**Background**

Test houses run cars through emission and endurance cycles on chassis dynamometers. Human drivers tire and don't repeat a cycle closely. We need a robot driver for left-hand-drive cars with manual gearboxes. It works the three pedals and the gear lever; it doesn't steer. We build it to order for single test houses, about 30 a year. Each cell has its own control cabinet, with 48 V for drives and 24 V for logic.

**Goals**

- Push the brake with 400 N, the clutch with 250 N and the accelerator with 160 N.
- Travel at least 180 mm at brake and clutch and 130 mm at the accelerator, each in under 0.5 s.
- Move the gear knob with 140 N fore and aft and 120 N sideways, over 200 by 150 mm, at 0.8 m/s or more.
- Hold round knobs of 40 to 50 mm without spare parts.
- Start work after power-up without a reference run.
- Run eight hours a day.

**Constraints**

- Brake and accelerator centres are 80 to 120 mm apart, clutch and brake 120 mm. Brake and clutch faces are 60 mm wide, the accelerator's 50 mm.
- The neutral knob stands about 280 mm to the right of the seat's centre line.
- At rest, without cables, the equipment in the footwell fits 400 mm wide, 360 mm deep and 280 mm high.
- The cell makes a footwell fixture for each car. It can take the pedals' push and any bolt pattern we give.
- The seat cushion is at least 430 mm wide. Equipment may reach over the console. The car must not be drilled or marked.
- Total mass is under 35 kg.
- Without current the throttle must close by itself. A stop button must remove the drives' torque in two independent ways.
- It works indoors, dry, at 15 to 35 °C.
- Works cost, drives included, is at most 12,000 euros.

The designer's answer:

## What the car asks of the robot

All three pedals together push back with 400 + 250 + 160 = 810 N. A seat cushion would give under that, so the push has to go into the footwell fixture. The lever needs far less force but a wide, fast movement.

**1. Two modules, joined only by cables.** A single frame from seat to pedals would put the 810 N into the foam and would need resetting for every seat position. I use a pedal unit bolted to the fixture by four M5 on 190 by 180 mm, and a plate on the seat for the lever.

## Long strokes from a short footwell

**2. Folding arms, not linear actuators.** A screw with 180 mm of stroke, a 40 mm nut, a 100 mm motor in line and about 60 mm for thrust bearing, coupling and pad is 380 mm long, over the 360 mm allowed.

**3. Two stages per arm.** One pair of parallel levers swinging 77° evenly about the vertical would need to be 145 mm long for 180 mm, and the pad would slide 31 mm up and down the pedal. Instead, a carrier hangs on two 80 mm hangers and bears shorter levers: 95 mm for the brake, 105 mm for the clutch, 75 mm for the accelerator. A toggle link from the front hanger turns the rear lever, so one motor unfolds both stages. On the brake the carrier gives 85 mm and the levers 115 mm. The carrier rises 30 mm while the levers drop 27 mm, so the pad ends 3 mm from its first height, and strays about 7 mm from it on the way.

**4. Crank and rod at the rear hanger.** At the start of the brake stroke the pad moves 259 mm per radian of hanger. That is 400 x 0.259 = 104 N m, and over a 41 mm arm the rod pulls 2.5 kN. The rod is bowed round the crank's hub, so its 16.5 by 8 mm middle lies 8 mm off the line of pull, and bending and tension make 77 MPa at every stroke. That is too near the fatigue strength of 6061 (about 95 MPa), so the moving links are 7075-T6. The brake's rear pivot bolt is held at both ends, and one end sits in the wall that carries the brake motor.

**5. Contact with the pedals.** Brake and clutch get convex rubber pads 42 mm wide, 120 mm apart. The accelerator gets a roller 19.6 mm wide, 100 mm from the brake pad. The brake pad may sit 9 mm off centre and the roller 15 mm, which covers the ±20 mm of pedal spacing.

## One drive for five axes

**6. The same 400 W, 48 V gear motor everywhere.** It gives 1.3 N m x 50 x 0.88 = 57 N m rated, 90 N m peak and 360°/s.

| Axis | Needs | Working |
|---|---|---|
| Brake | 37 N m mean, 54 peak (estimate) | 400 N x 0.2 m / 2.18 rad |
| Clutch | 30 mean, 41 peak | 250 x 0.2 / 1.68; peak 2.04 kN x 20 mm |
| Accelerator | 16 mean, 27 peak with springs (estimate) | 160 x 0.15 / 1.47 |
| Shift | 30 | 140 x 0.215 |
| Select | 26 | 120 x 0.215 |

The brake sets the size. Smaller selector motors would save mass, but one type means 150 equal drives a year and one spare for the customer, which serves the cost aim. The gearhead's tapered bearings are rated at 3.2 kN radial against the rod's 2.5 kN. Multiturn absolute encoders remove the reference run.

**7. No holding brakes.** They would keep the throttle open after a power cut. A throttle spring on the accelerator's crank and a return spring on its carrier together give at least 5 N m at the gearhead. The car's own springs return the other pedals.

## Following a gear knob

**8. Three parallel links, both motors on the base.** Two stacked slides would make the first axis carry the second one's 2.1 kg drive. Here the shift motor rocks a cradle with two links, and the select motor turns a shaft that passes under it and carries the third. All are 215 mm long with a cross joint at each end, so the head stays level.

**9. The knob sets its own height.** The forearms lift freely by 15°, about 93 mm at the gripper, because the head sinks 59 mm at the corner of its range. The gripper swings about the knob's centre, so the shift force doesn't tilt it. Pulling back tries to lift it with 140 x 99 / 346 = 40 N, so its three prongs hook under the knob. One disc closes all three on knobs of 35 to 57 mm.

**10. Cross pins in the bent rod.** The gripper hangs 102 mm below the 12 mm tube. That is 140 x 0.102 = 14 N m of twist, too much to leave to a hand-tightened clamp. A 4 mm pin takes it at 94 MPa in shear. Three hole positions set the reach, and three the distance across.

## Holding on to a seat without marking it

**11. Plate, legs and belts.** The 390 by 535 mm plate is 6 mm aluminium with 3 mm pockets to save mass. It has two front legs, hooks for the car's lap belt, and a hoop against the back rest. An over-centre latch tightens the seat straps.

## Power and stopping

**12. No cable runs along a moving arm.** Orange hybrid cables run from a connector box on the seat plate to the pedal unit, and short plugged leads go on to the motors. The stop button has two opening contacts: one drops the enable relay, the other goes to the cabinet's contactor. A switch on the cell's door, wired in the cabinet, cuts the drives' torque in the same two ways. Set-up with the door open needs a hold-to-run button and a limit of a tenth of the speed, at most 0.14 m/s at the knob from each axis; neither is in the model yet.

## Making

- Brackets, carriers, levers and links: milled. Castings would need tooling for 30 sets a year.
- Floor plate, selector base, upright rails, hoop and box cradles: laser-cut, then drilled.
- Cranks: milled C45 with a broached keyway.
- Pins, studs, pivot shafts and their end washers: 42CrMo4, turned or ground, nickel-plated except for the front pivot shafts, which must stay bare.
- Connector box and crank guard: printed PA12, so no mould.
- Walls and pillow blocks stand on two dowels, one in a round hole and one in a slot, so spacing errors can't jam them.
- Bought: drives, ball bearings, polymer bushes, plugs, levers, buckles, stop button.

## Assembly and service

1. Press bushes, bearings and studs into the links.
2. Dowel and screw the middle bracket to the floor plate, and fit the accelerator drive.
3. Build the brake arm and its drive wall, then the accelerator arm, then the clutch drive and arm.
4. Lay the cores in housing and tower, close the lids, plug in the motors.
5. Fit legs, posts and upright to the seat plate, then the finished selector, then the connector box.
6. Zero the encoders once, with the arms on their buffers and the selector's links upright.

A motor's lead unplugs at the motor, and the pins come out after one clip.

## Check against the brief

- **Pedal forces:** to be tested. Clutch and accelerator need 41 and 27 N m of the rated 57. The brake has only 3 N m in hand against its rated torque, before friction and its return spring: these have to be added up, and past 57 N m its crank must be shorter. The front pivot shafts are strong enough by sum only without plating, and not yet proven by a load test.
- **Pedal strokes:** met, 200, 200 and 150 mm.
- **Stroke time:** 0.35 s for the slowest at full speed; with ramps, to be tested.
- **Lever forces:** met by torque, 30 and 26 N m of 57. The upper rod's life isn't shown: At the longest reach, 120 N sideways bends its tube with 120 x 188 / 136 = 166 MPa at the edge of the forearm's clamp, before the notch of the cross-pin hole that then lies there. Its fatigue has to be worked out, and the tube thickened if it fails. How far the seat plate shifts on its cushion under them is to be tested.
- **Lever travel:** met, 244 by 166 mm at the corners of the range.
- **Lever speed:** met, 0.94 m/s at the slowest point, the rear end of travel: the head gives 1.06 m/s there, and the rising forearm takes off 0.12.
- **Knobs:** met, 35 to 57 mm.
- **Power-up without a reference run:** met by the absolute encoders.
- **Eight-hour duty:** to be tested. By sum, the 15 mm front pivot shafts last if unplated (see the weak spots). The brake rod's bushes see 2,540 / (10 x 9.5) = 27 MPa, and its eyes 2,540 / (2 x 2.5 x 8) = 64 MPa before their notch; wear and fatigue life are still to be calculated.
- **Pedal spacing:** met, with 9 + 15 = 24 mm for the ±20.
- **Knob position:** met, 277, 285 or 293 mm.
- **Footwell room:** met, 350 by 322 by 246 mm.
- **Seat:** the plate fits. The selector base overhangs it by about 90 mm toward the console, so a bolster higher than the plate would foul it. The test house has to tell us the bolsters' height; the base may need a spacer.
- **Car unmarked:** belts and straps need no drilling. The unpadded plate, hoop and legs, and the steel prongs on the knob, can leave marks: they need soft pads and sleeves, which aren't drawn yet, and then a test.
- **Mass:** met by estimate. The first budget was 27 kg; adding up the pieces gives about 31 kg.
- **Throttle closing:** to be tested. The 5 N m must turn the gearhead backward.
- **Stop button:** to be tested with the cabinet. The button has two separate contacts, one for each way.
- **Dry indoor use:** met, with open linkages on dry bushes. For 35 °C, the maker has to confirm the drives' rated torque.
- **Cost:** not costed; quotes must be added up against the 12,000 euros. The common drive, the printed box and the absence of tooling serve it.

Weak spots: the front hangers are overhung. On the brake, 1.3 kN at 50 mm would put about 650 MPa into a 10 mm shaft if the clamped spacer took no share. At every stroke, and with the bracket's edge as a notch, that would crack 42CrMo4 in time. So the front pivot shafts are 15 mm thick, for 1,300 x 50 / 331 = 196 MPa. Twice that at the bracket's edge, 392 MPa, is still under the fatigue strength of bare 42CrMo4, about 450 MPa, but nickel plating can take a third off that. These shafts must stay unplated, while the model still plates them, and they need a load test. The bearings are 35 mm across and their hubs 41 mm, and the stirrup on the accelerator's head clears its hub by only 1.7 mm. The rear selector link passes a belt post by only 3 mm, and can crush a finger there, which is why the cell's door has its switch. For set-up with the door open, the gap needs a guard or 25 mm of room.

Besides the changes and sums named above, three things hold up the robot's release: the load test, a trial of the throttle's closing without current, and one of stop button and door circuit with the cabinet.

design.py (build123d, millimetres) builds the pieces and their assembly, and ends with product, the parts list, where each made piece names the folder of its shop programs. Part 1 of 4:

FILE: design.py
"""Robot driver for chassis dynamometers: a three-pedal footwell unit, and a seat plate with a two-axis gear selector."""

import math
from collections import defaultdict
from contextlib import contextmanager

from build123d import *


# ---------------------------------------------------------------- standard parts and fits
PITCH = {3: 0.5, 4: 0.7, 5: 0.8, 6: 1.0, 8: 1.25, 15: 1.0, 16: 1.5}  # M15 and M16 are the fine threads of plugs and glands
CLEAR = {3: 3.4, 4: 4.5, 5: 5.5, 6: 6.6, 8: 9.0}
HEAD_BORE = {3: 6.5, 4: 8.0, 5: 10.0, 6: 11.0}
CAP_HEAD = {3: 5.5, 4: 7.0, 5: 8.5, 6: 10.0}
SUNK = 2.24  # ISO 10642 head, in thread diameters
LEAD_IN = 0.4
PLAY = 0.05  # comes off every shaft that runs or slides
END_PLAY = 0.2
SEAT_PRESS, JOURNAL_PRESS = 0.02, 0.01  # ball bearings: N7 and m5, which leave them their play
DOWEL_PRESS, BUSH_PRESS = 0.03, 0.08  # dowel holes are reamed undersize; polymer bushes are sold oversize for H7
BEARING_PLAY, SLOT_PLAY, CUT_PLAY = 0.02, 0.4, 0.6  # a shaft in standing inner rings, a stop in its milled slot, a slider in its laser-cut one
PIN_D, PIN_HEAD_D, PIN_HEAD_H = 8, 12, 2
CLIP_GROOVE_D, STUD_GROOVE_D, CLIP_T = 6, 7, {4: 0.7, 6: 0.7, 7: 0.9}  # DIN 6799, by its groove
STUD_PRESS, STUD_HEAD_D, CLAMP_ALLOWANCE = 0.02, 13, 0.4  # a pivot shaft ends this far inside each stack of rings that its screw clamps
DOWEL_D, DOWEL_L, CROSS_PIN_D, CROSS_PIN_L = 4, 10, 4, 20
DOWEL_SEAT, DOWEL_FLOAT = 5.5, 0.5  # the depth of a dowel's hole or slot, and its room each way along the slot
BUSH_OD, BUSH_L, BUSH_FLANGE_D, BUSH_FLANGE_T = 10, 9.5, 15, 1
AXLE_D, AXLE_BUSH_OD = 10, 12
SHOULDER = {CROSS_PIN_D: (3, 4, 6, 2), PIN_D: (6, 7, 13, 2.5), AXLE_D: (8, 8, 16, 3)}  # shoulder screws: thread, its length, head, its height
GAP = BUSH_FLANGE_T + END_PLAY  # between two links on one pivot
LINK_T = 8
MAIN_BEARING = (10, 26, 8, 15.1)  # 6000: bore, outside, width, inner ring
HEAD_BEARING = (10, 22, 6, 13.8)  # 6900
HANGER_BEARING = (15, 35, 11, 23)  # 7202 B: a pair, back to back, bears as if 32 apart
WASHER_T = 1.6
GLAND_D, GLAND_OUT, GLAND_IN, JACKET_END = 16, 25, 8, 5
NOSE_D, NOSE_L, SOCKET_COLLAR, SOCKET_IN = 15, 8, 2, 6  # M15 hybrid sockets
PLUG_D, PLUG_NUT_D, PLUG_L, PLUG_ELBOW, PLUG_SIDE, PLUG_GRIP = 14, 17.5, 15, 14, 18, 6
SLIT_W, SLIT_SAW_D = 1.5, 50

# ---------------------------------------------------------------- gear motor, from its face backward
MOTOR_W, MOTOR_CORNER, COVER_W, ADAPTER_W = 76, 11, 38, 66
GEARHEAD_D, GEARHEAD_RING_D, GEARHEAD_RING_L = 64, 80, 10
GEARHEAD_END, FLANGE_END, STATOR_END, CAP_END, COVER_END = 52, 66, 122, 138, 152
CABLE_OFFSET, CAP_SCREW_AT, CLAMP_PLUG_AT = 29, 27, 44
LEAD_WAY_D, WINDING_END, ENCODER_D, ENCODER_L = 6, 119, 30, 9
OUTPUT_BEARING, OUTPUT_SEAT = (37, 12), 26  # two 32904 tapered roller bearings, and the depth at which they end
PILOT_D, FACE_PCD = 40, 52  # output face of a size 60 planetary gearhead
COLLAR_D, COLLAR_L, OUTPUT_D, OUTPUT_L = 20, 14, 16, 36
KEY_W, KEY_TOP, KEY_L, KEYWAY_TOP, KEYWAY_L = 5, 10, 18, 10.3, 21  # DIN 6885 key 5 x 5
RING_GEAR_D, ROTOR_SHAFT_D, WINDING_D, ROTOR_D = 52, 12, 62, 36
STAGE_RATIO, RATIO = 5, 50
RATED_NM, PEAK_NM, OUTPUT_SPEED = 57, 90, 360  # 1.3 N m and 3000 rpm through 50:1 at 88%; the gearhead limits the peak

# ---------------------------------------------------------------- pedal unit: (y, z) from under the front pivot shaft
PEDAL_Y = -402
ARM_X, ARM_PITCH = 150, 120
FLOOR_T, WALL_T = 5, 8
UNIT_FRONT, UNIT_REAR, TOWER_FRONT, TOWER_TOP, TOWER_SKIN = -15, 194, 98, 207, 5
BRACKET_T, MIDDLE_T, RIB_DEPTH, LID_T, LID_BOTTOM = 12, 20, 7, 1.5, 120
FRONT_PIVOT = (0, 102)
PIVOT_D, PIVOT_RING_D, PIVOT_WASHER_T = 15, 21, 4  # the front pivot shafts, and what clamps the inner rings on them
REAR_PIVOT, BUFFER_AT = (156, 102), (186, 79)
MOTOR_AT = {"clutch": (154, 166), "brake": (62, 84), "accelerator": (76, 166)}
# across an arm, from its middle toward its support
HEAD_HALF, LEVER_HALF, TOE_HALF, HANGER_IN, HANGER_T, SUPPORT_AT = 14, 21, 27, 22, 12, 50
HANGER_L, HANGER_REST, TOGGLE_HOLE, HUB_R, HANGER_END_R, HUB_LIP = 80, -75, 40, 20.5, 11.5, 5
BELL_ARM, BELL_ANGLE, CRANK_R, TAIL_L, TAIL_REST = 45, -150, 32, 24, -90
ROD_L, BRAKE_ROD_L, BRAKE_ARM = 67, 80, 50
CRANK_HUB_R, EYE_R, BIG_EYE_R, ROD_WAIST = 15, 7.5, 8.5, 10
REAR_HUB_R, WALL_AT, SHORT_BOLT_L, LONG_BOLT_L, HANGER_WEB_L, STOP_RIB_AT = 11, 6, 55, 110, 56, 30
TONGUE_END, TONGUE_BOTTOM, TONGUE_TOP, FLOOR_FIXINGS = 41, 9, 14, (95, 90, (85, 93))
SIDE_DOWELS, MIDDLE_DOWELS, TOWER_DOWELS, WALL_DOWELS = (46, 176), (20, 160), (126, 172), (72, 148)
TOE_FRONT, TOE_REAR, TOE_BOTTOM, TOE_TOP, TOE_FLOOR, TOE_CAP_TOP, TOE_CHIN = -72, -8, 5, 53, 4, 25, 24
LEVER_FOOT, LEVER_GAP, LEVER_REST, LEVER_R, FORK_DEPTH = (-28, 43), 34, 65, 8.5, 40
LEVER_L = {"clutch": 105, "brake": 95, "accelerator": 75}
SWEEP = {"clutch": -96, "brake": 125, "accelerator": 84}  # crank angle for 200, 200 and 150 mm at the pedal
HEAD_NOSE, HEAD_TOP, HEAD_CHEEK, NOSE_SCREWS = -40, 11, 5, [(-31, 2), (-31, -19)]
STIRRUP_AT, STIRRUP_W, STIRRUP_T, STIRRUP_HALF, STIRRUP_SCREW = 10, 12, 6, 26, 8  # the accelerator's clears the front hanger's hub by 1.7
PAD_W, PAD_H, PAD_T, PAD_R, PAD_IN, SHOE_T, PAD_BAR_T, PAD_SCREW, PAD_SHORT = 42, 100, 4, 400, 31, 8, 3, 14, 0.6
ROLLER_AT, ROLLER_D, ROLLER_PIN_L = (-56, -66), 26, 20  # the roller stands 100 from the brake pad: both bear fully on pedals 80 to 120 apart
SPRING_ACROSS, SPRING_ENDS, SPRING_D, SPRING_WIRE, POST_D, POST_H = -15, ((36, 20), (182, 16)), 20, 2, 4, 18
SPRING_FREE, SPRING_COILS = 122, 45  # 0.62 N/mm, 12 to 67 N
THROTTLE_D, THROTTLE_WIRE, THROTTLE_FREE, THROTTLE_COILS = 29, 3.5, 136, 27  # 3.4 N/mm, 170 to 290 N
THROTTLE_LEAD, THROTTLE_ANCHOR, HOOK_PRESS, HOOK_GROOVE, HOOK_SEAT_D = 75, (212, 20), 0.03, 4, 5  # the spring's stud leads the rod's by this angle
BUFFER_D, BUFFER_L = 16, 10  # the folded hanger's rib lies on it
HOUSING_AT, HOUSING_SIZE, HOUSING_LID_T, HOUSING_WALL = (-34, 11, 148), (60, 34, 40), 6, 4
HOUSING_GLAND_X, HOUSING_EARTH_X, HOUSING_OUTLET_Z, HOUSING_ROUND, TOWER_EARTH = 12, -14, 16, 4, (170, 156)
PEG_D, PEG_L, LEFT_PEG, RIGHT_PEG = 9, 56, (99, 238), (174, 186)
TOWER_GLANDS, TOWER_OUTLETS, LID_PLUG_D = [(165, 116), (190, 156)], {"accelerator": (190, 146), "brake": (190, 170)}, 10
GUARD_X, GUARD_T, GUARD_CLEAR, GUARD_SCREWS = 187, 2, 1.5, [(118, 125), (174, 125)]
TOWER_SCREWS = [(105, 200), (185, 198), (188, 108)]
LID_SCREWS = [(102, 165), (146, 202), (190, 165), (146, 124)]
BRACKET_FEET, MIDDLE_FEET, TOWER_FEET, WALL_FEET = (-9, 98, 188), (-5, 88, 184), (114, 184), (58, 110, 162)

# ---------------------------------------------------------------- seat plate: from its top face, between the legs
SEAT_Z, SEAT_TILT = 135, 6
PLATE_T, PLATE_HALF, PLATE_FRONT, PLATE_REAR = 6, 195, -38, 497
POCKET_DEPTH, PLATE_WINDOWS = 3, [(-86, 232, -6, 308), (-120, 346, -36, 470)]
PLATE_POCKETS = [(-146, -20, -98, 18), (-86, -20, -6, 70), (6, -20, 86, 70), (98, -20, 146, 18), (-140, 82, -98, 170), (-86, 82, -6, 170), (6, 82, 86, 170), (98, 82, 160, 170),
                 (6, 208, 86, 308), (98, 208, 160, 308), (36, 346, 120, 470)]
SLOT_AT, SLOT_SIZE = (122, 32), (32, 11)
STRAP_POST_AT, STRAP_POST_SIZE, STRAP_POST_SCREW = (-152, 67), (34, 80, 8), 6
RAIL_AT, RAIL_SIZE, RAIL_SCREW = (-6, 66), (232, 22, 5), 100
LEG_AT, LEG_D, LEG_L = (172, -5), 24, 122
BLOCK_IN, BLOCK_OUT, BLOCK_HALF, BLOCK_TOP, BLOCK_H, BLOCK_RING = 36, 28, 18, -62, 70, 21
CROSSBAR_D, CROSSBAR_WALL, CROSSBAR_Z, CROSSBAR_SEAT, JOINT_X, JOINT_L = 20, 2, -85, 18, -30, 90
CLAMP_HALF = 12  # a clamp's screw bears this far from its slit
BELT_POST_AT, BELT_POST_T, BELT_POST_W, BELT_POST_SCREW = (140, 383), 10, 24, 6.5  # the rear link passes 3 from a post at the corner of its range

# ---------------------------------------------------------------- selector: from the crossing of its two motor axes
SELECTOR_AT = (-200, 242, 54)
SHIFT_RANGE, SELECT_RANGE, LIFT_RANGE, GIMBAL_RANGE = 38, 28, 15, 30
BASE_T, DRIVE_BRACKET_T, DRIVE_BRACKET_R, DRIVE_FOOT, DRIVE_DOWEL = 8, 14, 42, 24, 36
SELECT_FACE, SHIFT_FACE = -70, 90
PILLOW_T, PILLOW_R, PILLOW_FOOT, PILLOW_DOWEL, CRADLE_END, SELECT_END = 12, 17, 7, 17, -62, 120
HUB_FLOAT = 0.4  # between a hub and its gearhead's collar: the pillow block alone places the shaft along its axis
BASE_SCREWS = [(26, -36), (60, -36), (26, 70), (60, 52)]
TOWER_L, TOWER_HALF, TOWER_REAR = 215, 40, 94
CROSS_HALF, FORK_HALF, TOWER_T = 12, 21, 14
ARCH_UNDER, ARCH_TOP, NECK_D, SELECT_HUB_D, CROSS_D = 22, 34, 16, 34, 28
CHEEK_IN, UPPER_PIVOT, LOWER_PIVOT, STOP_R = 60, (0, 51), (-36, 20), 22
BRIDGE_FRONT, BRIDGE_T, BRIDGE_HALF, BRIDGE_SCREW, TAIL_PIN_L = 36, 14, 9, 4.5, 35
FOREARM_HALF, FOREARM_WAIST, CLAMP_L, ROD_OUT, ROD_SEAT = 12, 8, 62, 41, 50
UPPER_ARM = dict(slope=11, rise=47, reach=227)  # the rod's axis: its slope, height over the pivot, and corner
LOWER_ARM = dict(slope=17, rise=19, reach=199)
ARM_ROD_D, ARM_ROD_WALL, ARM_ROD_BEND, UPPER_ROD_END, LOWER_ROD_END = 12, 2, 24, -112, -80
CLAMP_EAR, KNOB_ON_LOWER = 13, (-26, 19)
GRIPPER_X, YOKE_SLOPE, YOKE_DROP, YOKE_T, YOKE_BOW, YOKE_TIE = -85, UPPER_ARM["slope"], 17, 10, 37, (-96, -29)
YOKE_TIP, YOKE_BUSH_L, WAVE_T = (-131, -78), 7.5, 0.5  # the gimbal's axis runs through the knob's centre, so that the shift force neither tilts the gripper nor loses travel
CROSS_PIN_AT, CROSS_PIN_PITCH, CROSS_PIN_HOLE = 16, 8, 4.05  # three settings of the reach, and three across
FORK_TIE, FORK_FINGER, FORK_BOSS, FINGER_D, FINGER_L = (-87, -23), (-93, -38), 22, 10, 33
GRIPPER_D, GRIPPER_TOP, GRIPPER_STEP, GRIPPER_RIM, SKIRT_D, DISC_T = 58, 38, 31, 19, 50, 7  # heights over the knob's centre
KNOB_D, KNOB_MOST, KNOB_CLEAR, HOLLOW_D, LUG_T, LUG_W = 35, 57, 1, 43, 7, 16
GIMBAL_STOP_R, GIMBAL_PIN_D, GIMBAL_PIN_L = 12, 4, 14
PRONG_R, PRONG_W, PRONG_T, PRONG_TIP, PRONG_ANGLES = 17.5, 8, 4, -70, (90, 210, 330)
PRONG_HEAD_H, PRONG_HEAD_W, PRONG_PROUD, PRONG_TAIL, SEAT_ANGLE, SEAT_HALF = 5, 10, 0.5, 6.5, 22, 13
SCROLL_R, SCROLL_OFFSET, PEG_PROUD = 17.5, 7.5, 3  # half a turn of the disc moves each prong 15, which lets a knob of 57 past the hooks

# ---------------------------------------------------------------- connector box, on the seat plate
BOX_X, BOX_WALL, BOX_TOP, BOX_FLOOR, BOX_REAR, BOX_CHIN, BOX_SLOPE, BOX_STEP = (-48, 160), 3, 151, 97, 320, (156, 80), 51, 198
PANEL_T, BOX_CRADLE_T = 4, 8
SOCKET_X, SOCKET_UP = (-20, 48, 116), 48
SOCKET_SIZE = dict(flange=(80, 43), holes=(70, 32), cut=(52, 35))  # bulkhead housing, size 6B
TRUNK_SIZE = dict(flange=(113, 43), holes=(103, 32), cut=(82, 35))  # bulkhead housing, size 16B
SOCKET_FLANGE_T, SOCKET_H, HOOD_L, HOOD_H, HOOD_LIP, HOOD_GLAND_Z = 4, 12, 60, 38, 6, 20
PLUG_DEPTH, LOCK_THREAD_L = 6, 8
LOCK_L = HOOD_H + PLUG_DEPTH + LOCK_THREAD_L
TRUNK_AT, STOP_AT, STOP_HOLE = (98, 290), (-10, 252), 22.3
PANEL_SCREWS = [(-41, 226), (153, 226), (-41, 313), (30, 313)]
BOX_SIDE_SCREWS = [(205, 118), (245, 142), (308, 110)]
BOX_RAIL_Y, BOX_RAIL_W, BOX_RAIL_H, BOX_RAIL_HOLE_Z, BOX_RAIL_FEET = (188, 327), 12, 44, 35, (-30, 142)
FLOOR_GLAND, REAR_GLAND, TRUNK_PHASES = (84, 214), (107, 128), [(-32, 0), (-20, -8), (20, -8), (4, -8), (9, 4)]
BOARD_AT, BOARD_SIZE, BOARD_HOLE, BOARD_LIFT = (80, 267), (130, 72, 1.6), (60, 31), 6
ENCODER_HEADERS, STOP_HEADER, TRUNK_HEADER, HEADER_H = [(-44, -28), (-18, -28), (44, -28), (14, -28), (40, 28)], (-56, -4), (8, 24), 7  # on the board

# ---------------------------------------------------------------- upright: (y, z) across and along it
UPRIGHT_Y, UPRIGHT_LEAN = 420, 18
UPRIGHT_HALF, UPRIGHT_T, UPRIGHT_DEPTH, UPRIGHT_ENDS, UPRIGHT_TOP = 24, 8, 36, (22, 338), 366
FOOT_SCREWS, REST_SCREWS, TOP_SCREWS = [(18, 36), (18, 62)], [(10, 194), (27, 194)], [(10, 328), (27, 328)]
FOOT_BOLTS = [(x, y) for x in (-14, 14) for y in (440, 466)]
FOOT_FLOOR, FOOT_CHEEK = 18, 14
CAP_HOLES = (15, 7.5, (0, 350))
SLIDER_Y, SLIDER_Z, SLIDER_H, SLIDER_HALF, SLIDER_DROP, LUG_SCREW = 14, 250, 30, 90, 30, 15
LATCH_Y, LATCH_TOP, LATCH_THROW, LATCH_PAST, LATCH_L, LATCH_HALF, LATCH_PIN_D, LATCH_LINK_T = -6, 322, 25, 2, 70, 10, 5, 4
BUCKLE_X, BUCKLE_SIZE, BUCKLE_SCREW = 77, (34, 26, 80), 8
HOOP_Y, HOOP_T, HOOP_HALF, HOOP_BAR, HOOP_ENDS, HOOP_SCREW = 95, 8, 138, 14, (76, 343), 14

# ---------------------------------------------------------------- cable ways: across the floor, on the seat plate, in the pedal unit, in the box
ROUTES = {
    "clutch": [(0, 65, 208), (52, -5, 193), (98, -48, 156), (110, -44, 86), (103, -51, 28), (78, -96, 7), (-30, -119, 27), (-69, -165, 147), (-57, -225, 232), (-35, -300, 292), (-20, -368, 266)],
    "accelerator": [(146, 40, 200), (196, -14, 173), (245, -33, 103), (282, -52, 32), (314, -122, 16), (301, -206, 15), (254, -228, 33), (212, -199, 80), (178, -178, 152), (197, -180, 232), (197, -193, 277),
                    (187, -224, 292), (168, -262, 276)],
    "brake": [(79, 56, 208), (140, 18, 184), (198, 5, 168), (255, -13, 93), (291, -40, 22), (327, -120, 10), (310, -216, 7), (260, -243, 24), (226, -212, 80), (190, -176, 149), (206, -166, 230), (208, -179, 274),
              (203, -211, 286), (192, -239, 268)],
    "housing earth": [(-36, -366, 276), (-47, -388, 238)],
    "tower earth": [(190, -256, 274)],
    "select": [(-197, -22, 26), (-168, -68, 24), (-84, -84, 22), (-11, -30, 18), (14, 53, 14), (38, 150, 10), (64, 194, 18), (82, 212, 52)],
    "shift": [(96, 274, 48), (126, 296, 26), (121, 345, 14), (122, 374, 50), (126, 352, 120), (123, 347, 162), (109, 374, 183), (99, 396, 162), (101, 382, 132)],
    "clutch lead": [(16, 42, 196), (11, 76, 205), (-6, 103, 197)],
    "accelerator lead": [(149, 75, 134), (134, 82, 140)],
    "brake lead": [(191, 46, 157), (192, 33, 128)],
    "clutch cores": [(-20, 11, 169)],
    "accelerator cores": [(171, 109, 182), (191, 108, 177), (206, 117, 172), (208, 121, 163), (203, 120, 154)],
    "brake cores": [(195, 150, 183), (198, 131, 173), (194, 117, 170)],
    "phases": [[(-3, 217, 115), (27, 228, 136), (55, 276, 126)], [(60, 224, 122), (76, 270, 128)], [(126, 222, 121), (126, 268, 128)], [(81, 219, 119), (86, 244, 128), (99, 274, 126)],
               [(106, 299, 131)]],
    "encoders": [[(-15, 219, 117), (12, 226, 128), (31, 236, 126)], [(43, 214, 122), (58, 235, 124)], [(111, 213, 122), (121, 234, 124)], [(87, 216, 122), (90, 226, 128), (93, 236, 123)],
                 [(116, 299, 125)]],
}
PLUG_SWIVEL = {"clutch": 120, "brake": 90, "accelerator": 230, "housing": 55, "tower": 205}  # where each angled plug points: in (y, z), and that on the tower in (x, z)
CABLE_D, LEAD_D, EARTH_D, TIE_D = 10, 8, 3, 2
PHASE_D, ENCODER_CABLE_D, RIBBON_D = 2.4, 3, 7  # a core of 1.5 mm2, three pairs under one screen, and 26 cores in one jacket
EARTH_TIES = {"clutch": (2, 4, 7, 10), "accelerator": (2, 4, 6, 8, 10, 12)}  # the points of a way at which an earth lead is tied to it

# ---------------------------------------------------------------- what follows from the sizes
PX, PY, PZ, NX, NY, NZ = (1, 0, 0), (0, 1, 0), (0, 0, 1), (-1, 0, 0), (0, -1, 0), (0, 0, -1)
SIDE = Plane.YZ  # sketches in (y, z), extruded toward +x
FRONT = Plane.XZ  # sketches in (x, z), extruded toward -y
ON_TOP, BELOW = (Align.CENTER, Align.CENTER, Align.MIN), (Align.CENTER, Align.CENTER, Align.MAX)
CUT = Mode.SUBTRACT


def polar(length, angle, start=(0, 0)):
    return (start[0] + length * math.cos(math.radians(angle)), start[1] + length * math.sin(math.radians(angle)))


def heading(a, b):
    return math.degrees(math.atan2(b[1] - a[1], b[0] - a[0]))


def turned(point, angle, start=(0, 0)):
    return polar(math.hypot(*point), heading((0, 0), point) + angle, start)


def knee(a, first, b, second, side):
    """Where a link of length first from a meets one of length second from b, left (1) or right (-1) of the line a to b."""
    span = math.dist(a, b)
    return polar(first, heading(a, b) + side * math.degrees(math.acos((first**2 + span**2 - second**2) / (2 * first * span))), a)


def rod_ends(arm):
    """The crank's pin and the rear hanger's, folded."""
    eye = polar(BRAKE_ARM, HANGER_REST, REAR_PIVOT) if arm == "brake" else polar(BELL_ARM, BELL_ANGLE, REAR_PIVOT)
    return knee(MOTOR_AT[arm], CRANK_R, eye, BRAKE_ROD_L if arm == "brake" else ROD_L, -1 if arm == "clutch" else 1), eye


HANGER_OUT = HANGER_IN + HANGER_T
HUB_L = HUB_LIP + 2 * HANGER_BEARING[2]
LINK_ROOM = BUSH_L + 2 * END_PLAY  # what a bushed link takes of its stud
TOGGLE_GRIP = HANGER_OUT - LINK_T / 2 - GAP + LINK_ROOM
BAR_IN, TAIL_IN = HANGER_OUT + GAP, LINK_T / 2 + GAP
FRONT_EYE, REAR_EYE = polar(HANGER_L, HANGER_REST, FRONT_PIVOT), polar(HANGER_L, HANGER_REST, REAR_PIVOT)
TOGGLE_AT, TAIL_AT = polar(TOGGLE_HOLE, HANGER_REST, FRONT_PIVOT), polar(TAIL_L, TAIL_REST, LEVER_FOOT)
FRONT_FOOT = (LEVER_FOOT[0] - LEVER_GAP, LEVER_FOOT[1])
ARM_AT = {"clutch": (ARM_X, 1), "brake": (ARM_X - ARM_PITCH, -1), "accelerator": (ARM_X - 2 * ARM_PITCH, 1)}  # x, and the side of its support
BRACKET_X, MIDDLE_X = ARM_X + SUPPORT_AT, ARM_AT["accelerator"][0] + SUPPORT_AT
TOWER_X, WALL_X = ARM_X + HANGER_OUT - OUTPUT_L, ARM_AT["brake"][0] - HANGER_OUT + OUTPUT_L - WALL_T
CRANK_REST = {arm: heading(MOTOR_AT[arm], rod_ends(arm)[0]) for arm in ARM_AT}
THROTTLE_PIN = polar(CRANK_R, CRANK_REST["accelerator"] + THROTTLE_LEAD, MOTOR_AT["accelerator"])
THROTTLE_L = round(math.dist(THROTTLE_PIN, THROTTLE_ANCHOR) - AXLE_D, 1)
FACE_SCREWS = [polar(FACE_PCD / 2, 45 + 90 * k) for k in range(4)]
SPRING_L, ROD_LEG = round(math.dist(*SPRING_ENDS) - POST_D, 1), ROD_OUT + ROD_SEAT - 2
BASE_TOP = BASE_T - SELECTOR_AT[2]
FORK_IN = CROSS_HALF + GAP
CROSS_FRONT = BRIDGE_FRONT - BUSH_FLANGE_T + TAIL_PIN_L
LUG_IN = KNOB_MOST / 2 + KNOB_CLEAR
LUG_OUT = LUG_IN + LUG_T
YOKE_IN, PRONG_TOP = LUG_OUT + GAP, GRIPPER_TOP + PRONG_PROUD
UPPER_HINGE, LOWER_HINGE = (UPPER_PIVOT[0], TOWER_L + UPPER_PIVOT[1]), (LOWER_PIVOT[0], TOWER_L + LOWER_PIVOT[1])
UPPER_ROD_AT = turned((-UPPER_ARM["reach"], UPPER_ARM["rise"]), UPPER_ARM["slope"], UPPER_HINGE)
LOWER_ROD_AT = turned((-LOWER_ARM["reach"], LOWER_ARM["rise"]), LOWER_ARM["slope"], LOWER_HINGE)
GIMBAL_AT, UPPER_TIE = turned(YOKE_TIP, YOKE_SLOPE, UPPER_ROD_AT), turned(YOKE_TIE, YOKE_SLOPE, UPPER_ROD_AT)
LOWER_TIE = turned(FORK_TIE, 0, LOWER_ROD_AT)
BOX_FRONT = BOX_CHIN[0] + (BOX_TOP - BOX_CHIN[1]) / math.tan(math.radians(BOX_SLOPE))
LATCH_PIN_AT = (LATCH_Y + LATCH_PAST, SLIDER_Z - LATCH_THROW)
REST_TOP = SLIDER_Z - SLIDER_H / 2 - SLIDER_DROP


# ================================================================ sketches and hole features
def face_of(arcs):
    """The face inside a ring of arcs (start, middle, end), each joined to the next by a straight."""
    edges = []
    for (start, middle, end), following in zip(arcs, arcs[1:] + arcs[:1]):
        if math.dist(start, end) > 1e-6:
            edges.append(Edge.make_three_point_arc(start, middle, end))
        if math.dist(end, following[0]) > 1e-6:
            edges.append(Edge.make_line(end, following[0]))
    face = Face(Wire(edges))
    return face if face.normal_at().Z > 0 else -face


def outline(*corners):
    """A polygon through (x, y, radius); the radius rounds that corner, and may be left off."""
    arcs = []
    for before, corner, after in zip(corners[-1:] + corners[:-1], corners, corners[1:] + corners[:1]):
        at, radius = corner[:2], sum(corner[2:])
        back, on = heading(at, before), heading(at, after)
        half = ((on - back + 180) % 360 - 180) / 2
        reach, bulge = radius / math.tan(math.radians(abs(half))), radius / math.sin(math.radians(abs(half))) - radius
        arcs.append((polar(reach, back, at), polar(bulge, back + half, at), polar(reach, on, at)))
    return face_of(arcs)


def belt(*circles):
    """What a belt encloses that runs anticlockwise round circles (x, y, radius); one of negative radius presses it inward."""
    normals = [heading(a, b) - math.degrees(math.acos((a[2] - b[2]) / math.dist(a[:2], b[:2]))) for a, b in zip(circles, circles[1:] + circles[:1])]
    arcs = []
    for (x, y, radius), arrive, leave in zip(circles, normals[-1:] + normals[:-1], normals):
        wrap = (leave - arrive) % 360 if radius > 0 else -((arrive - leave) % 360)
        arcs.append(tuple(polar(radius, arrive + wrap * part, (x, y)) for part in (0, 0.5, 1)))
    return face_of(arcs)


def oblong(x0, y0, x1, y1, radius=0):
    return outline((x0, y0, radius), (x1, y0, radius), (x1, y1, radius), (x0, y1, radius))


def both_sides(*corners):
    """The corners of a right half, followed by their mirror images."""
    return (*corners, *((-x, *rest) for x, *rest in reversed(corners)))


def stop_slot(centre, radius, first, last, pin_d):
    """An arc about a centre, in which a pin runs with play from one angle to another, and meets the ends there."""
    width, short = pin_d + SLOT_PLAY, math.degrees(SLOT_PLAY / 2 / radius)
    first, last = first + short, last - short
    start, end, middle = polar(radius, first, centre), polar(radius, last, centre), (first + last) / 2
    return face_of([
        tuple(polar(radius + width / 2, a, centre) for a in (first, middle, last)),
        tuple(polar(width / 2, last + a, end) for a in (0, 90, 180)),
        tuple(polar(radius - width / 2, a, centre) for a in (last, middle, first)),
        tuple(polar(width / 2, first + a, start) for a in (180, 270, 360)),
    ])


def turning(*points):
    """The half section (radius, z) of a round piece, to be revolved about Z."""
    return FRONT * outline(*points)


def grid(half_x, half_y, centre=(0, 0)):
    return [(centre[0] + i * half_x, centre[1] + j * half_y) for i in (-1, 1) for j in (-1, 1)]


def level(points, z):
    return [(x, y, z) for x, y in points]


def cutter(points, way, *section):
    """Takes a round tool of this half section (radius, depth) out of the part at each point; way points out of the face."""
    tool = Solid.revolve(turning((0, 0), *((r, -depth) for r, depth in section), *([(0, -section[-1][1])] if section[-1][0] else [])), 360, Axis.Z)
    add([Plane(point, z_dir=way).location * tool for point in points], mode=CUT)


def drill(points, way, d, depth):
    cutter(points, way, (d / 2, 0), (d / 2, depth))


def ream(points, way, d, depth, through=True):
    """An H7 seat with a lead-in at each open end."""
    far = [(d / 2, depth - LEAD_IN), (d / 2 + LEAD_IN, depth)] if through else [(d / 2, depth)]
    cutter(points, way, (d / 2 + LEAD_IN, 0), (d / 2, LEAD_IN), *far)


def tap(points, way, d, depth):
    """A blind thread, with the tap drill three pitches deeper."""
    core, drilled = (d - PITCH[d]) / 2, depth + 3 * PITCH[d]
    cutter(points, way, (d / 2, 0), (d / 2, depth), (core, depth), (core, drilled), (0, drilled + core * math.tan(math.radians(20))))


def tap_through(points, way, d, depth):
    drill(points, way, d, depth)


def counterbore(points, way, d, depth, sunk):
    cutter(points, way, (HEAD_BORE[d] / 2, 0), (HEAD_BORE[d] / 2, sunk), (CLEAR[d] / 2, sunk), (CLEAR[d] / 2, depth))


def countersink(points, way, d, depth):
    cutter(points, way, (SUNK * d / 2, 0), (CLEAR[d] / 2, (SUNK * d - CLEAR[d]) / 2), (CLEAR[d] / 2, depth))


def clamp_screw(points, way, half=CLAMP_HALF):
    """Across a slit: clear on the near side, M5 on the far side."""
    cutter(points, way, (CLEAR[5] / 2, 0), (CLEAR[5] / 2, half), (2.5, half), (2.5, 2 * half))


def slit(plane, start, end):
    """The cut of a slitting saw whose centre runs from start to end in this plane."""
    extrude(plane * belt((*start, SLIT_SAW_D / 2), (*end, SLIT_SAW_D / 2)), SLIT_W / 2, both=True, mode=CUT)


def gearhead_seat(centre, z, way, depth):
    """Pilot bore and four countersunk holes for a gearhead that bears on the far face."""
    ream([(*centre, z)], way, PILOT_D, depth)
    countersink([(centre[0] + x, centre[1] + y, z) for x, y in FACE_SCREWS], way, 5, depth)


def sleeve(outside, bore, length):
    with BuildPart() as part:
        Cylinder(outside / 2, length, align=ON_TOP)
        Hole(bore / 2)
    return part.part


def dowel_seats(points, way):
    """A slot and an H7 hole for a pair of ISO 2338 dowels. The hole places the piece; the slot points at it, and only keeps the piece from turning."""
    slot, hole = points
    mouth, r = Plane(slot, x_dir=Vector(hole) - Vector(slot), z_dir=-Vector(way)), (DOWEL_D + PLAY) / 2
    ream([hole], way, DOWEL_D, DOWEL_SEAT, through=False)
    extrude(mouth * belt((-DOWEL_FLOAT, 0, r), (DOWEL_FLOAT, 0, r)), DOWEL_SEAT, mode=CUT)
    extrude(mouth * belt((-DOWEL_FLOAT, 0, r + LEAD_IN), (DOWEL_FLOAT, 0, r + LEAD_IN)), LEAD_IN, taper=45, mode=CUT)


def pressed_neck(length, press=STUD_PRESS):
    """The half section of a stud's head, which stands on z = 0, and of the length under it that is pressed in."""
    r = (AXLE_D + press) / 2
    return [(0, PIN_HEAD_H), (STUD_HEAD_D / 2, PIN_HEAD_H), (STUD_HEAD_D / 2, 0), (r, 0), (r, LEAD_IN - length), ((AXLE_D - PLAY) / 2, -length)]


def grooved_end(d, grip, groove_d, width, land=1.8):
    r, end = (d - PLAY) / 2, grip + width + land
    return [(r, -grip), (groove_d / 2, -grip), (groove_d / 2, -grip - width - PLAY), (r, -grip - width - PLAY), (r, -end + LEAD_IN), (r - LEAD_IN, -end), (0, -end)]


def headed_pin(d, grip, head_d, groove_d):
    """The head stands on z = 0; the clip's groove begins at the grip."""
    with BuildPart() as part:
        revolve(turning((0, PIN_HEAD_H), (head_d / 2, PIN_HEAD_H), (head_d / 2, 0), ((d - PLAY) / 2, 0), *grooved_end(d, grip, groove_d, CLIP_T[groove_d])), Axis.Z)
    return part.part


def axle(length, play, head=False, d=AXLE_D):
    """M6 in its upper end, and M6 or a head at its lower end."""
    r = (d - play) / 2
    foot = [(0, -PIN_HEAD_H), (d / 2 + 2, -PIN_HEAD_H), (d / 2 + 2, 0), (r, 0)] if head else [(0, 0), (r - LEAD_IN, 0), (r, LEAD_IN)]
    with BuildPart() as part:
        revolve(turning(*foot, (r, length - LEAD_IN), (r - LEAD_IN, length), (0, length)), Axis.Z)
        tap([(0, 0, length)], PZ, 6, 11)
        if not head:
            tap([(0, 0, 0)], NZ, 6, 11)
    return part.part


# ================================================================ pedal unit; flat pieces lie in (y, z), with Z across the car
def make_floor_plate():
    left, right, front, rear = ARM_AT["accelerator"][0] - 24, BRACKET_X + BRACKET_T, TOE_REAR + 2, UNIT_REAR
    with BuildPart() as part:
        extrude(outline((left, rear, 6), (left, rear - 24, 6), (MIDDLE_X, rear - 40, 6), (MIDDLE_X, UNIT_FRONT, 2), (MIDDLE_X + MIDDLE_T, UNIT_FRONT, 2), (MIDDLE_X + MIDDLE_T, front, 3),
                        (BRACKET_X, front, 3), (BRACKET_X, UNIT_FRONT, 2), (right, UNIT_FRONT, 2), (right, rear, 2)), FLOOR_T)
        for x0, x1 in ((MIDDLE_X + MIDDLE_T + 4, WALL_X - 8), (WALL_X + WALL_T + 14, TOWER_X - 14), (TOWER_X + WALL_T + 8, BRACKET_X - 6)):
            for y0, y1 in ((12, 82), (100, 168)):
                extrude(oblong(x0, y0, x1, y1, 8), FLOOR_T, mode=CUT)
        for d, points in floor_screws().items():
            countersink(level(points, 0), NZ, d, FLOOR_T)
        ream([(x, y, 0) for points in floor_dowels().values() for x, y in points], NZ, DOWEL_D - DOWEL_PRESS, FLOOR_T)
        tap_through([(x + hand * SPRING_ACROSS, SPRING_ENDS[1][0], FLOOR_T) for x, hand in ARM_AT.values()], PZ, 4, FLOOR_T)
        tap_through(level(grid(*FLOOR_FIXINGS), FLOOR_T), PZ, 5, FLOOR_T)  # for the test cell's fixture, made to suit each car, which takes the pedals' push
    return part.part


def floor_screws():
    return {5: [(BRACKET_X + BRACKET_T / 2 - 1, y) for y in BRACKET_FEET] + [(MIDDLE_X + MIDDLE_T / 2, y) for y in MIDDLE_FEET],
            4: [(TOWER_X + WALL_T / 2, y) for y in TOWER_FEET] + [(WALL_X + WALL_T / 2, y) for y in WALL_FEET]}


def floor_dowels():
    """Two for each wall, so that the pivot bores of all four stand in line: the front one stands in its slot, and the one by the rear pivot in its hole."""
    walls = {"side": (BRACKET_X + BRACKET_T / 2 - 1, SIDE_DOWELS), "middle": (MIDDLE_X + MIDDLE_T / 2, MIDDLE_DOWELS), "tower": (TOWER_X + WALL_T / 2, TOWER_DOWELS), "brake": (WALL_X + WALL_T / 2, WALL_DOWELS)}
    return {wall: [(x, y) for y in along] for wall, (x, along) in walls.items()}


def make_side_bracket():
    horn, low = FRONT_PIVOT[1] - UNIT_FRONT, FLOOR_T + 7
    with BuildPart() as part:
        extrude(outline((UNIT_FRONT, FLOOR_T), (UNIT_REAR, FLOOR_T), (UNIT_REAR, TOWER_TOP, 14), (TOWER_FRONT, TOWER_TOP, 6), (TOWER_FRONT, 68, 8), (80, 55, 8), (16, 58, 7), (14, horn, 14),
                        (UNIT_FRONT, horn, 14)), BRACKET_T)
        for pocket in (outline((-3, low, 4), (42, low, 4), (8, 52, 4), (8, 84, 4), (-3, 84, 4)), outline((50, low, 4), (92, low, 4), (92, 48, 4), (19, 50, 4)),
                       oblong(104, low, 182, 46, 4), oblong(104, 52, 178, 84, 4), oblong(104, 90, 143, LID_BOTTOM - 4, 4)):
            extrude(Plane.XY.offset(BRACKET_T) * pocket, -RIB_DEPTH, mode=CUT)
        extrude(oblong(TOWER_FRONT + 10, LID_BOTTOM + 10, UNIT_REAR - 10, TOWER_TOP - 12, 10), BRACKET_T, mode=CUT)
        ream([(*FRONT_PIVOT, BRACKET_T)], PZ, PIVOT_D, BRACKET_T)
        bolt_seat = SHORT_BOLT_L - SUPPORT_AT + WALL_AT
        drill([(*REAR_PIVOT, BRACKET_T)], PZ, 17, BRACKET_T - bolt_seat)
        ream([(*REAR_PIVOT, bolt_seat)], PZ, AXLE_D, bolt_seat)
        tap_through([(*BUFFER_AT, BRACKET_T)], PZ, 6, BRACKET_T)
        counterbore(level(TOWER_SCREWS, BRACKET_T), PZ, 4, BRACKET_T, 5)
        tap(level(LID_SCREWS, BRACKET_T), PZ, 3, 7.5)
        tap([(y, FLOOR_T, BRACKET_T / 2 - 1) for y in BRACKET_FEET], NY, 5, 12.5)
        dowel_seats([(y, FLOOR_T, BRACKET_T / 2 - 1) for y in SIDE_DOWELS], NY)
        tap(level(GUARD_SCREWS, 0), NZ, 3, 8)
    return part.part


def make_tower_lid():
    with BuildPart() as part:
        extrude(outline((TOWER_FRONT, LID_BOTTOM, 2), (UNIT_REAR, LID_BOTTOM, 2), (UNIT_REAR, TOWER_TOP, 14), (TOWER_FRONT, TOWER_TOP, 6)), LID_T)
        drill(level(LID_SCREWS, LID_T), PZ, CLEAR[3], LID_T)
        drill([(*MOTOR_AT["clutch"], LID_T)], PZ, LID_PLUG_D, LID_T)  # a key reaches the crank's screw here
    return part.part


def make_crank_guard():
    """Parts the tower's wiring from the clutch crank: a plate, a floor, and a trough that reaches over the crank to the first gland."""
    (y, z), inner, front, ceiling = MOTOR_AT["clutch"], CRANK_R + BIG_EYE_R + GUARD_CLEAR, TOWER_FRONT + 6.5, TOWER_TOP - TOWER_SKIN - 0.5
    outer, reach, rear = inner + GUARD_T, GUARD_X - TOWER_X - WALL_T - 1, UNIT_REAR - 11
    with BuildPart() as part:
        with Locations((y, z, -reach)):
            Cylinder(outer, reach + GUARD_T, align=ON_TOP)
            Cylinder(inner, reach, align=ON_TOP, mode=CUT)
        extrude(oblong(front, z, y - 20, ceiling), reach, both=True, mode=Mode.INTERSECT)
        extrude(Plane.XY.offset(-reach) * oblong(front, z, y - inner - 0.5, z + GUARD_T), reach)
        extrude(outline((y - outer, LID_BOTTOM), (rear, LID_BOTTOM), (rear, z + 17, 4), (y - 8, z + 17, 4), (y - 22, z + 30), (y - outer, z)), GUARD_T)
        extrude(oblong(y - outer, LID_BOTTOM, rear, LID_BOTTOM + 10), BRACKET_X - GUARD_X)
        drill([(y, z, GUARD_T)], PZ, 21, GUARD_T)
        counterbore(level(GUARD_SCREWS, 0), NZ, 3, BRACKET_X - GUARD_X, 3.5)
    return part.part


def make_cable_tower():
    """Carries the clutch drive on its wall, and covers its crank."""
    depth, notch, ceiling, front, rear = BRACKET_X - TOWER_X, 126, TOWER_TOP - TOWER_SKIN, TOWER_FRONT + 6, UNIT_REAR - 6
    with BuildPart() as part:
        extrude(outline((front, FLOOR_T), (UNIT_REAR, FLOOR_T), (UNIT_REAR, TOWER_TOP, 14), (TOWER_FRONT, TOWER_TOP, 6), (TOWER_FRONT, notch + 10, 6), (front, notch, 6)), depth)
        room = outline((TOWER_FRONT - 9, -9), (UNIT_REAR + 9, -9), (UNIT_REAR + 9, 102), (rear - 6, 102, 3), (rear - 6, 114, 6), (rear, 124, 6), (rear, ceiling - 14, 6), (rear - 14, ceiling, 6),
                       (front + 10, ceiling, 6), (front, ceiling - 10, 6), (front, notch + 6), (TOWER_FRONT - 9, notch + 6))
        extrude(Plane.XY.offset(WALL_T) * room, depth, mode=CUT)
        extrude(oblong(front + 18, 26, rear - 12, 84, 10), WALL_T, mode=CUT)
        tap_through([(*REAR_PIVOT, WALL_T)], PZ, 8, WALL_T)
        gearhead_seat(MOTOR_AT["clutch"], WALL_T, PZ, WALL_T)
        tap(level(TOWER_SCREWS, depth), PZ, 4, 10.5)
        tap([(y, FLOOR_T, WALL_T / 2) for y in TOWER_FEET], NY, 4, 8.5)
        dowel_seats([(y, FLOOR_T, WALL_T / 2) for y in TOWER_DOWELS], NY)
        tap_through([(y, TOWER_TOP, x - TOWER_X) for x, y in TOWER_GLANDS], PY, GLAND_D, TOWER_SKIN + 11)
        tap_through([(TOWER_EARTH[1], TOWER_TOP, TOWER_EARTH[0] - TOWER_X)], PY, 4, TOWER_SKIN)
        tap_through([(TOWER_FRONT, z, x - TOWER_X) for x, z in TOWER_OUTLETS.values()], NX, GLAND_D, front - TOWER_FRONT)
        tap_through([(TOWER_FRONT, RIGHT_PEG[1], RIGHT_PEG[0] - TOWER_X)], NX, 5, 12)
    return part.part


def make_middle_bracket():
    """Carries the accelerator drive, and the pivot shafts of accelerator and brake."""
    (y, z), shelf, (peg_y, peg_z), low = MOTOR_AT["accelerator"], HOUSING_AT[2], LEFT_PEG, FLOOR_T + 8
    ring, step, (heel_y, heel_z) = GEARHEAD_RING_D / 2 + 4, z - GEARHEAD_RING_D / 2 - 4, THROTTLE_ANCHOR
    heel = [(heel_y + 11, FLOOR_T, 6), (heel_y + 11, heel_z + 8, 10), (UNIT_REAR, heel_z + 22, 10)]
    with BuildPart() as part:
        extrude(outline((UNIT_FRONT, FLOOR_T), *heel, (UNIT_REAR, 100, 12), (170, step, 12), (y + ring, step + 12, 12), (y + ring, z + 22, 30), (peg_y + 12, z + 36, 8), (peg_y + 12, peg_z + 8, 4),
                        (peg_y, peg_z + 8, 2), (peg_y, z + ring, 6), (y - ring + 2, z + ring, 41), (y - ring + 2, shelf, 5), (-4, shelf), (UNIT_FRONT, step, 12)), MIDDLE_T)
        extrude(Plane.XY.offset(WALL_T) * outline((y - ring - 6, step, 8), (UNIT_REAR, step), (UNIT_REAR, peg_z + 20), (y - ring - 6, peg_z + 20)), MIDDLE_T, mode=CUT)
        for window in (outline((3, low, 6), (80, low, 6), (3, 84, 6)), outline((82, 26, 6), (82, step - 8, 6), (18, step - 8, 6), (18, 86, 6)), outline((96, low, 6), (176, low, 6), (176, 66, 6), (152, 84, 6)),
                       outline((92, 26, 6), (140, 88, 6), (138, step - 8, 6), (92, step - 8, 6))):
            extrude(window, MIDDLE_T, mode=CUT)
        gearhead_seat((y, z), 0, NZ, WALL_T)
        ream([(*FRONT_PIVOT, MIDDLE_T)], PZ, PIVOT_D, MIDDLE_T)
        ream(level([REAR_PIVOT, THROTTLE_ANCHOR], MIDDLE_T), PZ, AXLE_D, MIDDLE_T)
        tap_through([(*BUFFER_AT, MIDDLE_T)], PZ, 6, MIDDLE_T)
        tap([(at, FLOOR_T, MIDDLE_T / 2) for at in MIDDLE_FEET], NY, 5, 12.5)
        dowel_seats([(at, FLOOR_T, MIDDLE_T / 2) for at in MIDDLE_DOWELS], NY)
        tap([(HOUSING_AT[1] + k, shelf, MIDDLE_T / 2) for k in (-6, 6)], PY, 4, 9.5)
        tap_through([(peg_y, peg_z, WALL_T / 2)], NX, 5, 12)
    return part.part


def make_brake_wall():
    """Carries the brake drive and the far end of the rear pivot bolt, so that the rod's pull closes within it."""
    (y, z), ring, (front, _, rear), top = MOTOR_AT["brake"], GEARHEAD_RING_D / 2, WALL_FEET, REAR_PIVOT[1] + 13
    with BuildPart() as part:
        extrude(belt((front - 7, FLOOR_T + 1, 1), (rear + 7, FLOOR_T + 1, 1), (rear - 5, top - 13, 13), (96, top + 8, -8), (y, z, ring), (front - 16, 38, -8)), WALL_T)
        for window in (outline((66, 22, 6), (140, 22, 6), (104, 56, 6), (66, 38, 6)), outline((156, 28, 6), (156, 84, 6), (114, 100, 6), (114, 68, 6))):
            extrude(window, WALL_T, mode=CUT)
        gearhead_seat((y, z), 0, NZ, WALL_T)
        tap_through([(*REAR_PIVOT, WALL_T)], PZ, 8, WALL_T)
        tap([(at, FLOOR_T, WALL_T / 2) for at in WALL_FEET], NY, 4, 8.5)
        dowel_seats([(at, FLOOR_T, WALL_T / 2) for at in WALL_DOWELS], NY)
    return part.part


def housing_screws():
    return grid(HOUSING_SIZE[0] / 2 - 3.5, HOUSING_SIZE[1] / 2 - HOUSING_ROUND - 3.5)[::3]


def make_cable_housing():
    (w, d, h), wall = HOUSING_SIZE, HOUSING_WALL
    with BuildPart() as part:
        extrude(SIDE * outline((-d / 2, 0, 2 * HOUSING_ROUND), (d / 2, 0), (d / 2, h), (-d / 2, h)), w / 2, both=True)
        extrude(Plane.XY.offset(wall) * belt(*((k * (w - d) / 2, 0, d / 2 - wall) for k in (-1, 1))), h, mode=CUT)
        drill([(MIDDLE_X + MIDDLE_T / 2 - HOUSING_AT[0], k, wall) for k in (-6, 6)], PZ, CLEAR[4], wall)
        tap(level(housing_screws(), h), PZ, 3, 7.5)
        tap_through([(w / 2, 0, HOUSING_OUTLET_Z)], PX, GLAND_D, 3 * wall)
    return part.part


def make_housing_lid():
    w, d, _ = HOUSING_SIZE
    with BuildPart() as part:
        extrude(SIDE * outline(*both_sides((d / 2, 0), (d / 2, HOUSING_LID_T, HOUSING_ROUND))), w / 2, both=True)
        tap_through([(HOUSING_GLAND_X, 0, HOUSING_LID_T)], PZ, GLAND_D, HOUSING_LID_T)
        tap_through([(HOUSING_EARTH_X, 0, HOUSING_LID_T)], PZ, 4, HOUSING_LID_T)
        countersink(level(housing_screws(), HOUSING_LID_T), PZ, 3, HOUSING_LID_T)
    return part.part


def make_carrying_peg():
    return sleeve(PEG_D, 5.2, PEG_L)


def make_long_pivot_shaft():
    return axle(MIDDLE_T + 2 * (SUPPORT_AT - HANGER_IN - HUB_LIP - CLAMP_ALLOWANCE), BEARING_PLAY, d=PIVOT_D)


def make_short_pivot_shaft():
    return axle(BRACKET_T + SUPPORT_AT - HANGER_IN - HUB_LIP - CLAMP_ALLOWANCE, BEARING_PLAY, head=True, d=PIVOT_D)


def make_pivot_spacer():
    return sleeve(PIVOT_RING_D, PIVOT_D + 0.1, SUPPORT_AT - HANGER_IN - HUB_L)


def make_pivot_washer():
    """Reaches over the shaft's end to the inner ring; its screw lies flush, clear of the levers."""
    with BuildPart() as part:
        Cylinder(PIVOT_RING_D / 2, PIVOT_WASHER_T, align=ON_TOP)
        countersink([(0, 0, PIVOT_WASHER_T)], PZ, 6, PIVOT_WASHER_T)
    return part.part

def make_front_hanger():
    """Hangs along X from two angular contact bearings, which stop on a lip. It reaches in to the toggle link, and its barrel spans the carrier."""
    inward, boss = -HANGER_IN, BIG_EYE_R + 0.5
    with BuildPart() as part:
        extrude(belt((0, 0, HUB_R), (HANGER_WEB_L, 0, boss)), HANGER_T)
        Cylinder(HUB_R, HUB_L, align=ON_TOP)
        extrude(belt((TOGGLE_HOLE, 0, boss), (HANGER_WEB_L, 0, boss)), inward + TAIL_IN)
        extrude(Plane.XY.offset(inward + TAIL_IN) * belt((HANGER_WEB_L, 0, boss), (HANGER_L, 0, EYE_R)), LEVER_HALF - TAIL_IN)
        with Locations((HANGER_L, 0, inward)):
            Cylinder(LEVER_R, 2 * LEVER_HALF)
        ream([(0, 0, HUB_L)], PZ, HANGER_BEARING[1] - SEAT_PRESS, HUB_L - HUB_LIP, through=False)
        drill([(0, 0, HUB_LIP)], PZ, HANGER_BEARING[1] - 5, HUB_LIP)
        ream([(TOGGLE_HOLE, 0, HANGER_T)], PZ, AXLE_D, HANGER_OUT - TAIL_IN)
        ream([(HANGER_L, 0, inward + LEVER_HALF)], PZ, BUSH_OD, 2 * LEVER_HALF)
    return part.part


def rear_hanger(plan, eye):
    """Hangs along X; its bushed hub spans from the drive's wall to the support, and its rib meets the buffer."""
    inner, outer = WALL_AT + GAP - HANGER_IN, SUPPORT_AT - GAP - HANGER_IN
    with BuildPart() as part:
        extrude(plan, HANGER_T)
        with Locations((0, 0, inner)):
            Cylinder(REAR_HUB_R, outer - inner, align=ON_TOP)
        extrude(oblong(STOP_RIB_AT - 4, -15, STOP_RIB_AT + 4, 15, 2), outer)
        ream([(0, 0, outer)], PZ, AXLE_BUSH_OD, outer - inner)
        ream(level([(HANGER_L, 0), eye], HANGER_T), PZ, AXLE_D, HANGER_T)
    return part.part


def make_brake_hanger():
    return rear_hanger(belt((0, 0, REAR_HUB_R), (STOP_RIB_AT, -1, 15), (HANGER_L, 0, HANGER_END_R), (STOP_RIB_AT, 1, 15)), (BRAKE_ARM, 0))


def make_bell_crank():
    eye = polar(BELL_ARM, BELL_ANGLE - HANGER_REST)
    return rear_hanger(belt((0, 0, REAR_HUB_R), (*eye, BIG_EYE_R), (46, -40, -24), (HANGER_L, 0, HANGER_END_R), (STOP_RIB_AT, 1, 15)), eye)


def crank(*angles):
    """The eccentric on a gearhead's shaft, with an arm for a stud at each angle; its hub stops on the shaft's collar."""
    length, eyes = OUTPUT_L - COLLAR_L, [polar(CRANK_R, angle) for angle in angles]
    with BuildPart() as part:
        Cylinder(CRANK_HUB_R, length, align=ON_TOP)
        extrude(Plane.XY.offset(length) * belt((0, 0, CRANK_HUB_R), *((*eye, BIG_EYE_R) for eye in eyes)), -HANGER_T)
        ream([(0, 0, length)], PZ, OUTPUT_D, length)
        extrude(oblong(0, -KEY_W / 2, KEYWAY_TOP, KEY_W / 2), length, mode=CUT)  # DIN 6885 keyway
        ream(level(eyes, length), PZ, AXLE_D, HANGER_T)
    return part.part


def make_crank():
    return crank(0)


def make_accelerator_crank():
    return crank(-THROTTLE_LEAD, 0)


def make_link_stud():
    """Pressed in from behind up to its head; a link runs on its end, under a clip."""
    with BuildPart() as part:
        revolve(turning(*pressed_neck(HANGER_T), *grooved_end(AXLE_D, HANGER_T + LINK_ROOM, STUD_GROOVE_D, CLIP_T[STUD_GROOVE_D])), Axis.Z)
    return part.part


def hook_stud(pressed, across):
    """Its head lies this far across the arm, and its groove takes the throttle spring's hook."""
    with BuildPart() as part:
        revolve(turning(*pressed_neck(pressed, HOOK_PRESS), *grooved_end(AXLE_D, across - SPRING_ACROSS - HOOK_GROOVE / 2, HOOK_SEAT_D, HOOK_GROOVE, 3)), Axis.Z)
    return part.part


def make_crank_spring_stud():
    return hook_stud(HANGER_T, HANGER_OUT)


def make_anchor_stud():
    return hook_stud(MIDDLE_T, SUPPORT_AT + MIDDLE_T)


def make_toggle_pin():
    return headed_pin(AXLE_D, TOGGLE_GRIP, STUD_HEAD_D, STUD_GROOVE_D)


def bushed_link(plan, length, seat=AXLE_BUSH_OD):
    with BuildPart() as part:
        extrude(plan, -LINK_T)
        ream([(0, 0, 0), (length, 0, 0)], PZ, seat, LINK_T)
    return part.part


def waisted_link(length, hollow=60):
    side = hollow + ROD_WAIST / 2
    return bushed_link(belt((0, 0, BIG_EYE_R), (length / 2, -side, -hollow), (length, 0, BIG_EYE_R), (length / 2, side, -hollow)), length)


def make_crank_rod():
    return waisted_link(ROD_L)


def make_brake_rod():
    """Bowed round the crank's hub."""
    return bushed_link(belt((0, 0, BIG_EYE_R), (28, -8, BIG_EYE_R), (BRAKE_ROD_L, 0, BIG_EYE_R), (28, 24, -24)), BRAKE_ROD_L)


def make_toggle_link():
    """From the front hanger to the rear lever's tail, in the arm's middle plane."""
    return waisted_link(math.dist(TOGGLE_AT, TAIL_AT))


def carrier(capped):
    """The toe beam, a channel for the levers and the front hanger, with the bar by which its rear hangs. Its front has a low wall, or an open chin."""
    z, inside, jog = FRONT_EYE[1], LEVER_HALF + GAP, TOE_REAR - 10
    low, high, floor = z - HANGER_END_R, z + HANGER_END_R, TOE_BOTTOM + TOE_FLOOR
    chin = [(TOE_FRONT, TOE_BOTTOM, 7)] if capped else [(TOE_FRONT, TOE_BOTTOM + TOE_CHIN, 6), (TOE_FRONT + TOE_CHIN, TOE_BOTTOM, 6)]
    heel = [(TONGUE_END, TONGUE_TOP), (FRONT_EYE[0] + 8, high, 11)]
    with BuildPart() as part:
        extrude(outline(*chin, (TOE_REAR, TOE_BOTTOM), (TOE_REAR + 8, TONGUE_BOTTOM, 12), (TONGUE_END, TONGUE_BOTTOM), *heel, (2, high, 12), (jog, TOE_TOP, 6), (TOE_FRONT, TOE_TOP, 9)), TOE_HALF, both=True)
        extrude(Plane.XY.offset(TOE_HALF) * outline((jog, low), (TONGUE_END, low), *heel, (jog, high)), BAR_IN - TOE_HALF)
        extrude(Plane.XY.offset(BAR_IN) * outline((jog, low), (REAR_EYE[0] + HANGER_END_R, low, HANGER_END_R), (REAR_EYE[0] + HANGER_END_R, high, HANGER_END_R), (jog, high)), LINK_T)
        extrude(oblong(TOE_FRONT - 1 if capped else jog, TOE_CAP_TOP, TONGUE_END, TOE_TOP + 1), inside, both=True, mode=CUT)
        extrude(oblong(jog - 2, TONGUE_TOP, TONGUE_END + 1, TOE_TOP + 1), inside, both=True, mode=CUT)
        extrude(FRONT.offset(-floor) * oblong(TOE_FRONT + (4 if capped else -10), -inside, TOE_REAR - 2, inside, 6.5), -TOE_TOP, mode=CUT)
        ream(level([FRONT_FOOT, LEVER_FOOT], TOE_HALF), PZ, PIN_D, 2 * TOE_HALF)
        ream([(*FRONT_EYE, BAR_IN + LINK_T)], PZ, PIN_D, BAR_IN + LINK_T + TOE_HALF)
        ream([(*REAR_EYE, BAR_IN + LINK_T)], PZ, AXLE_BUSH_OD, LINK_T)
        tap_through([(SPRING_ENDS[0][0], TONGUE_TOP, SPRING_ACROSS)], PY, 4, TONGUE_TOP - TONGUE_BOTTOM)
    return part.part


def make_clutch_carrier():
    return carrier(capped=True)


def make_accelerator_carrier():
    return carrier(capped=False)


def make_brake_carrier():
    with BuildPart() as part:
        add(make_clutch_carrier())
        mirror(about=Plane.XY, mode=Mode.REPLACE)
    return part.part
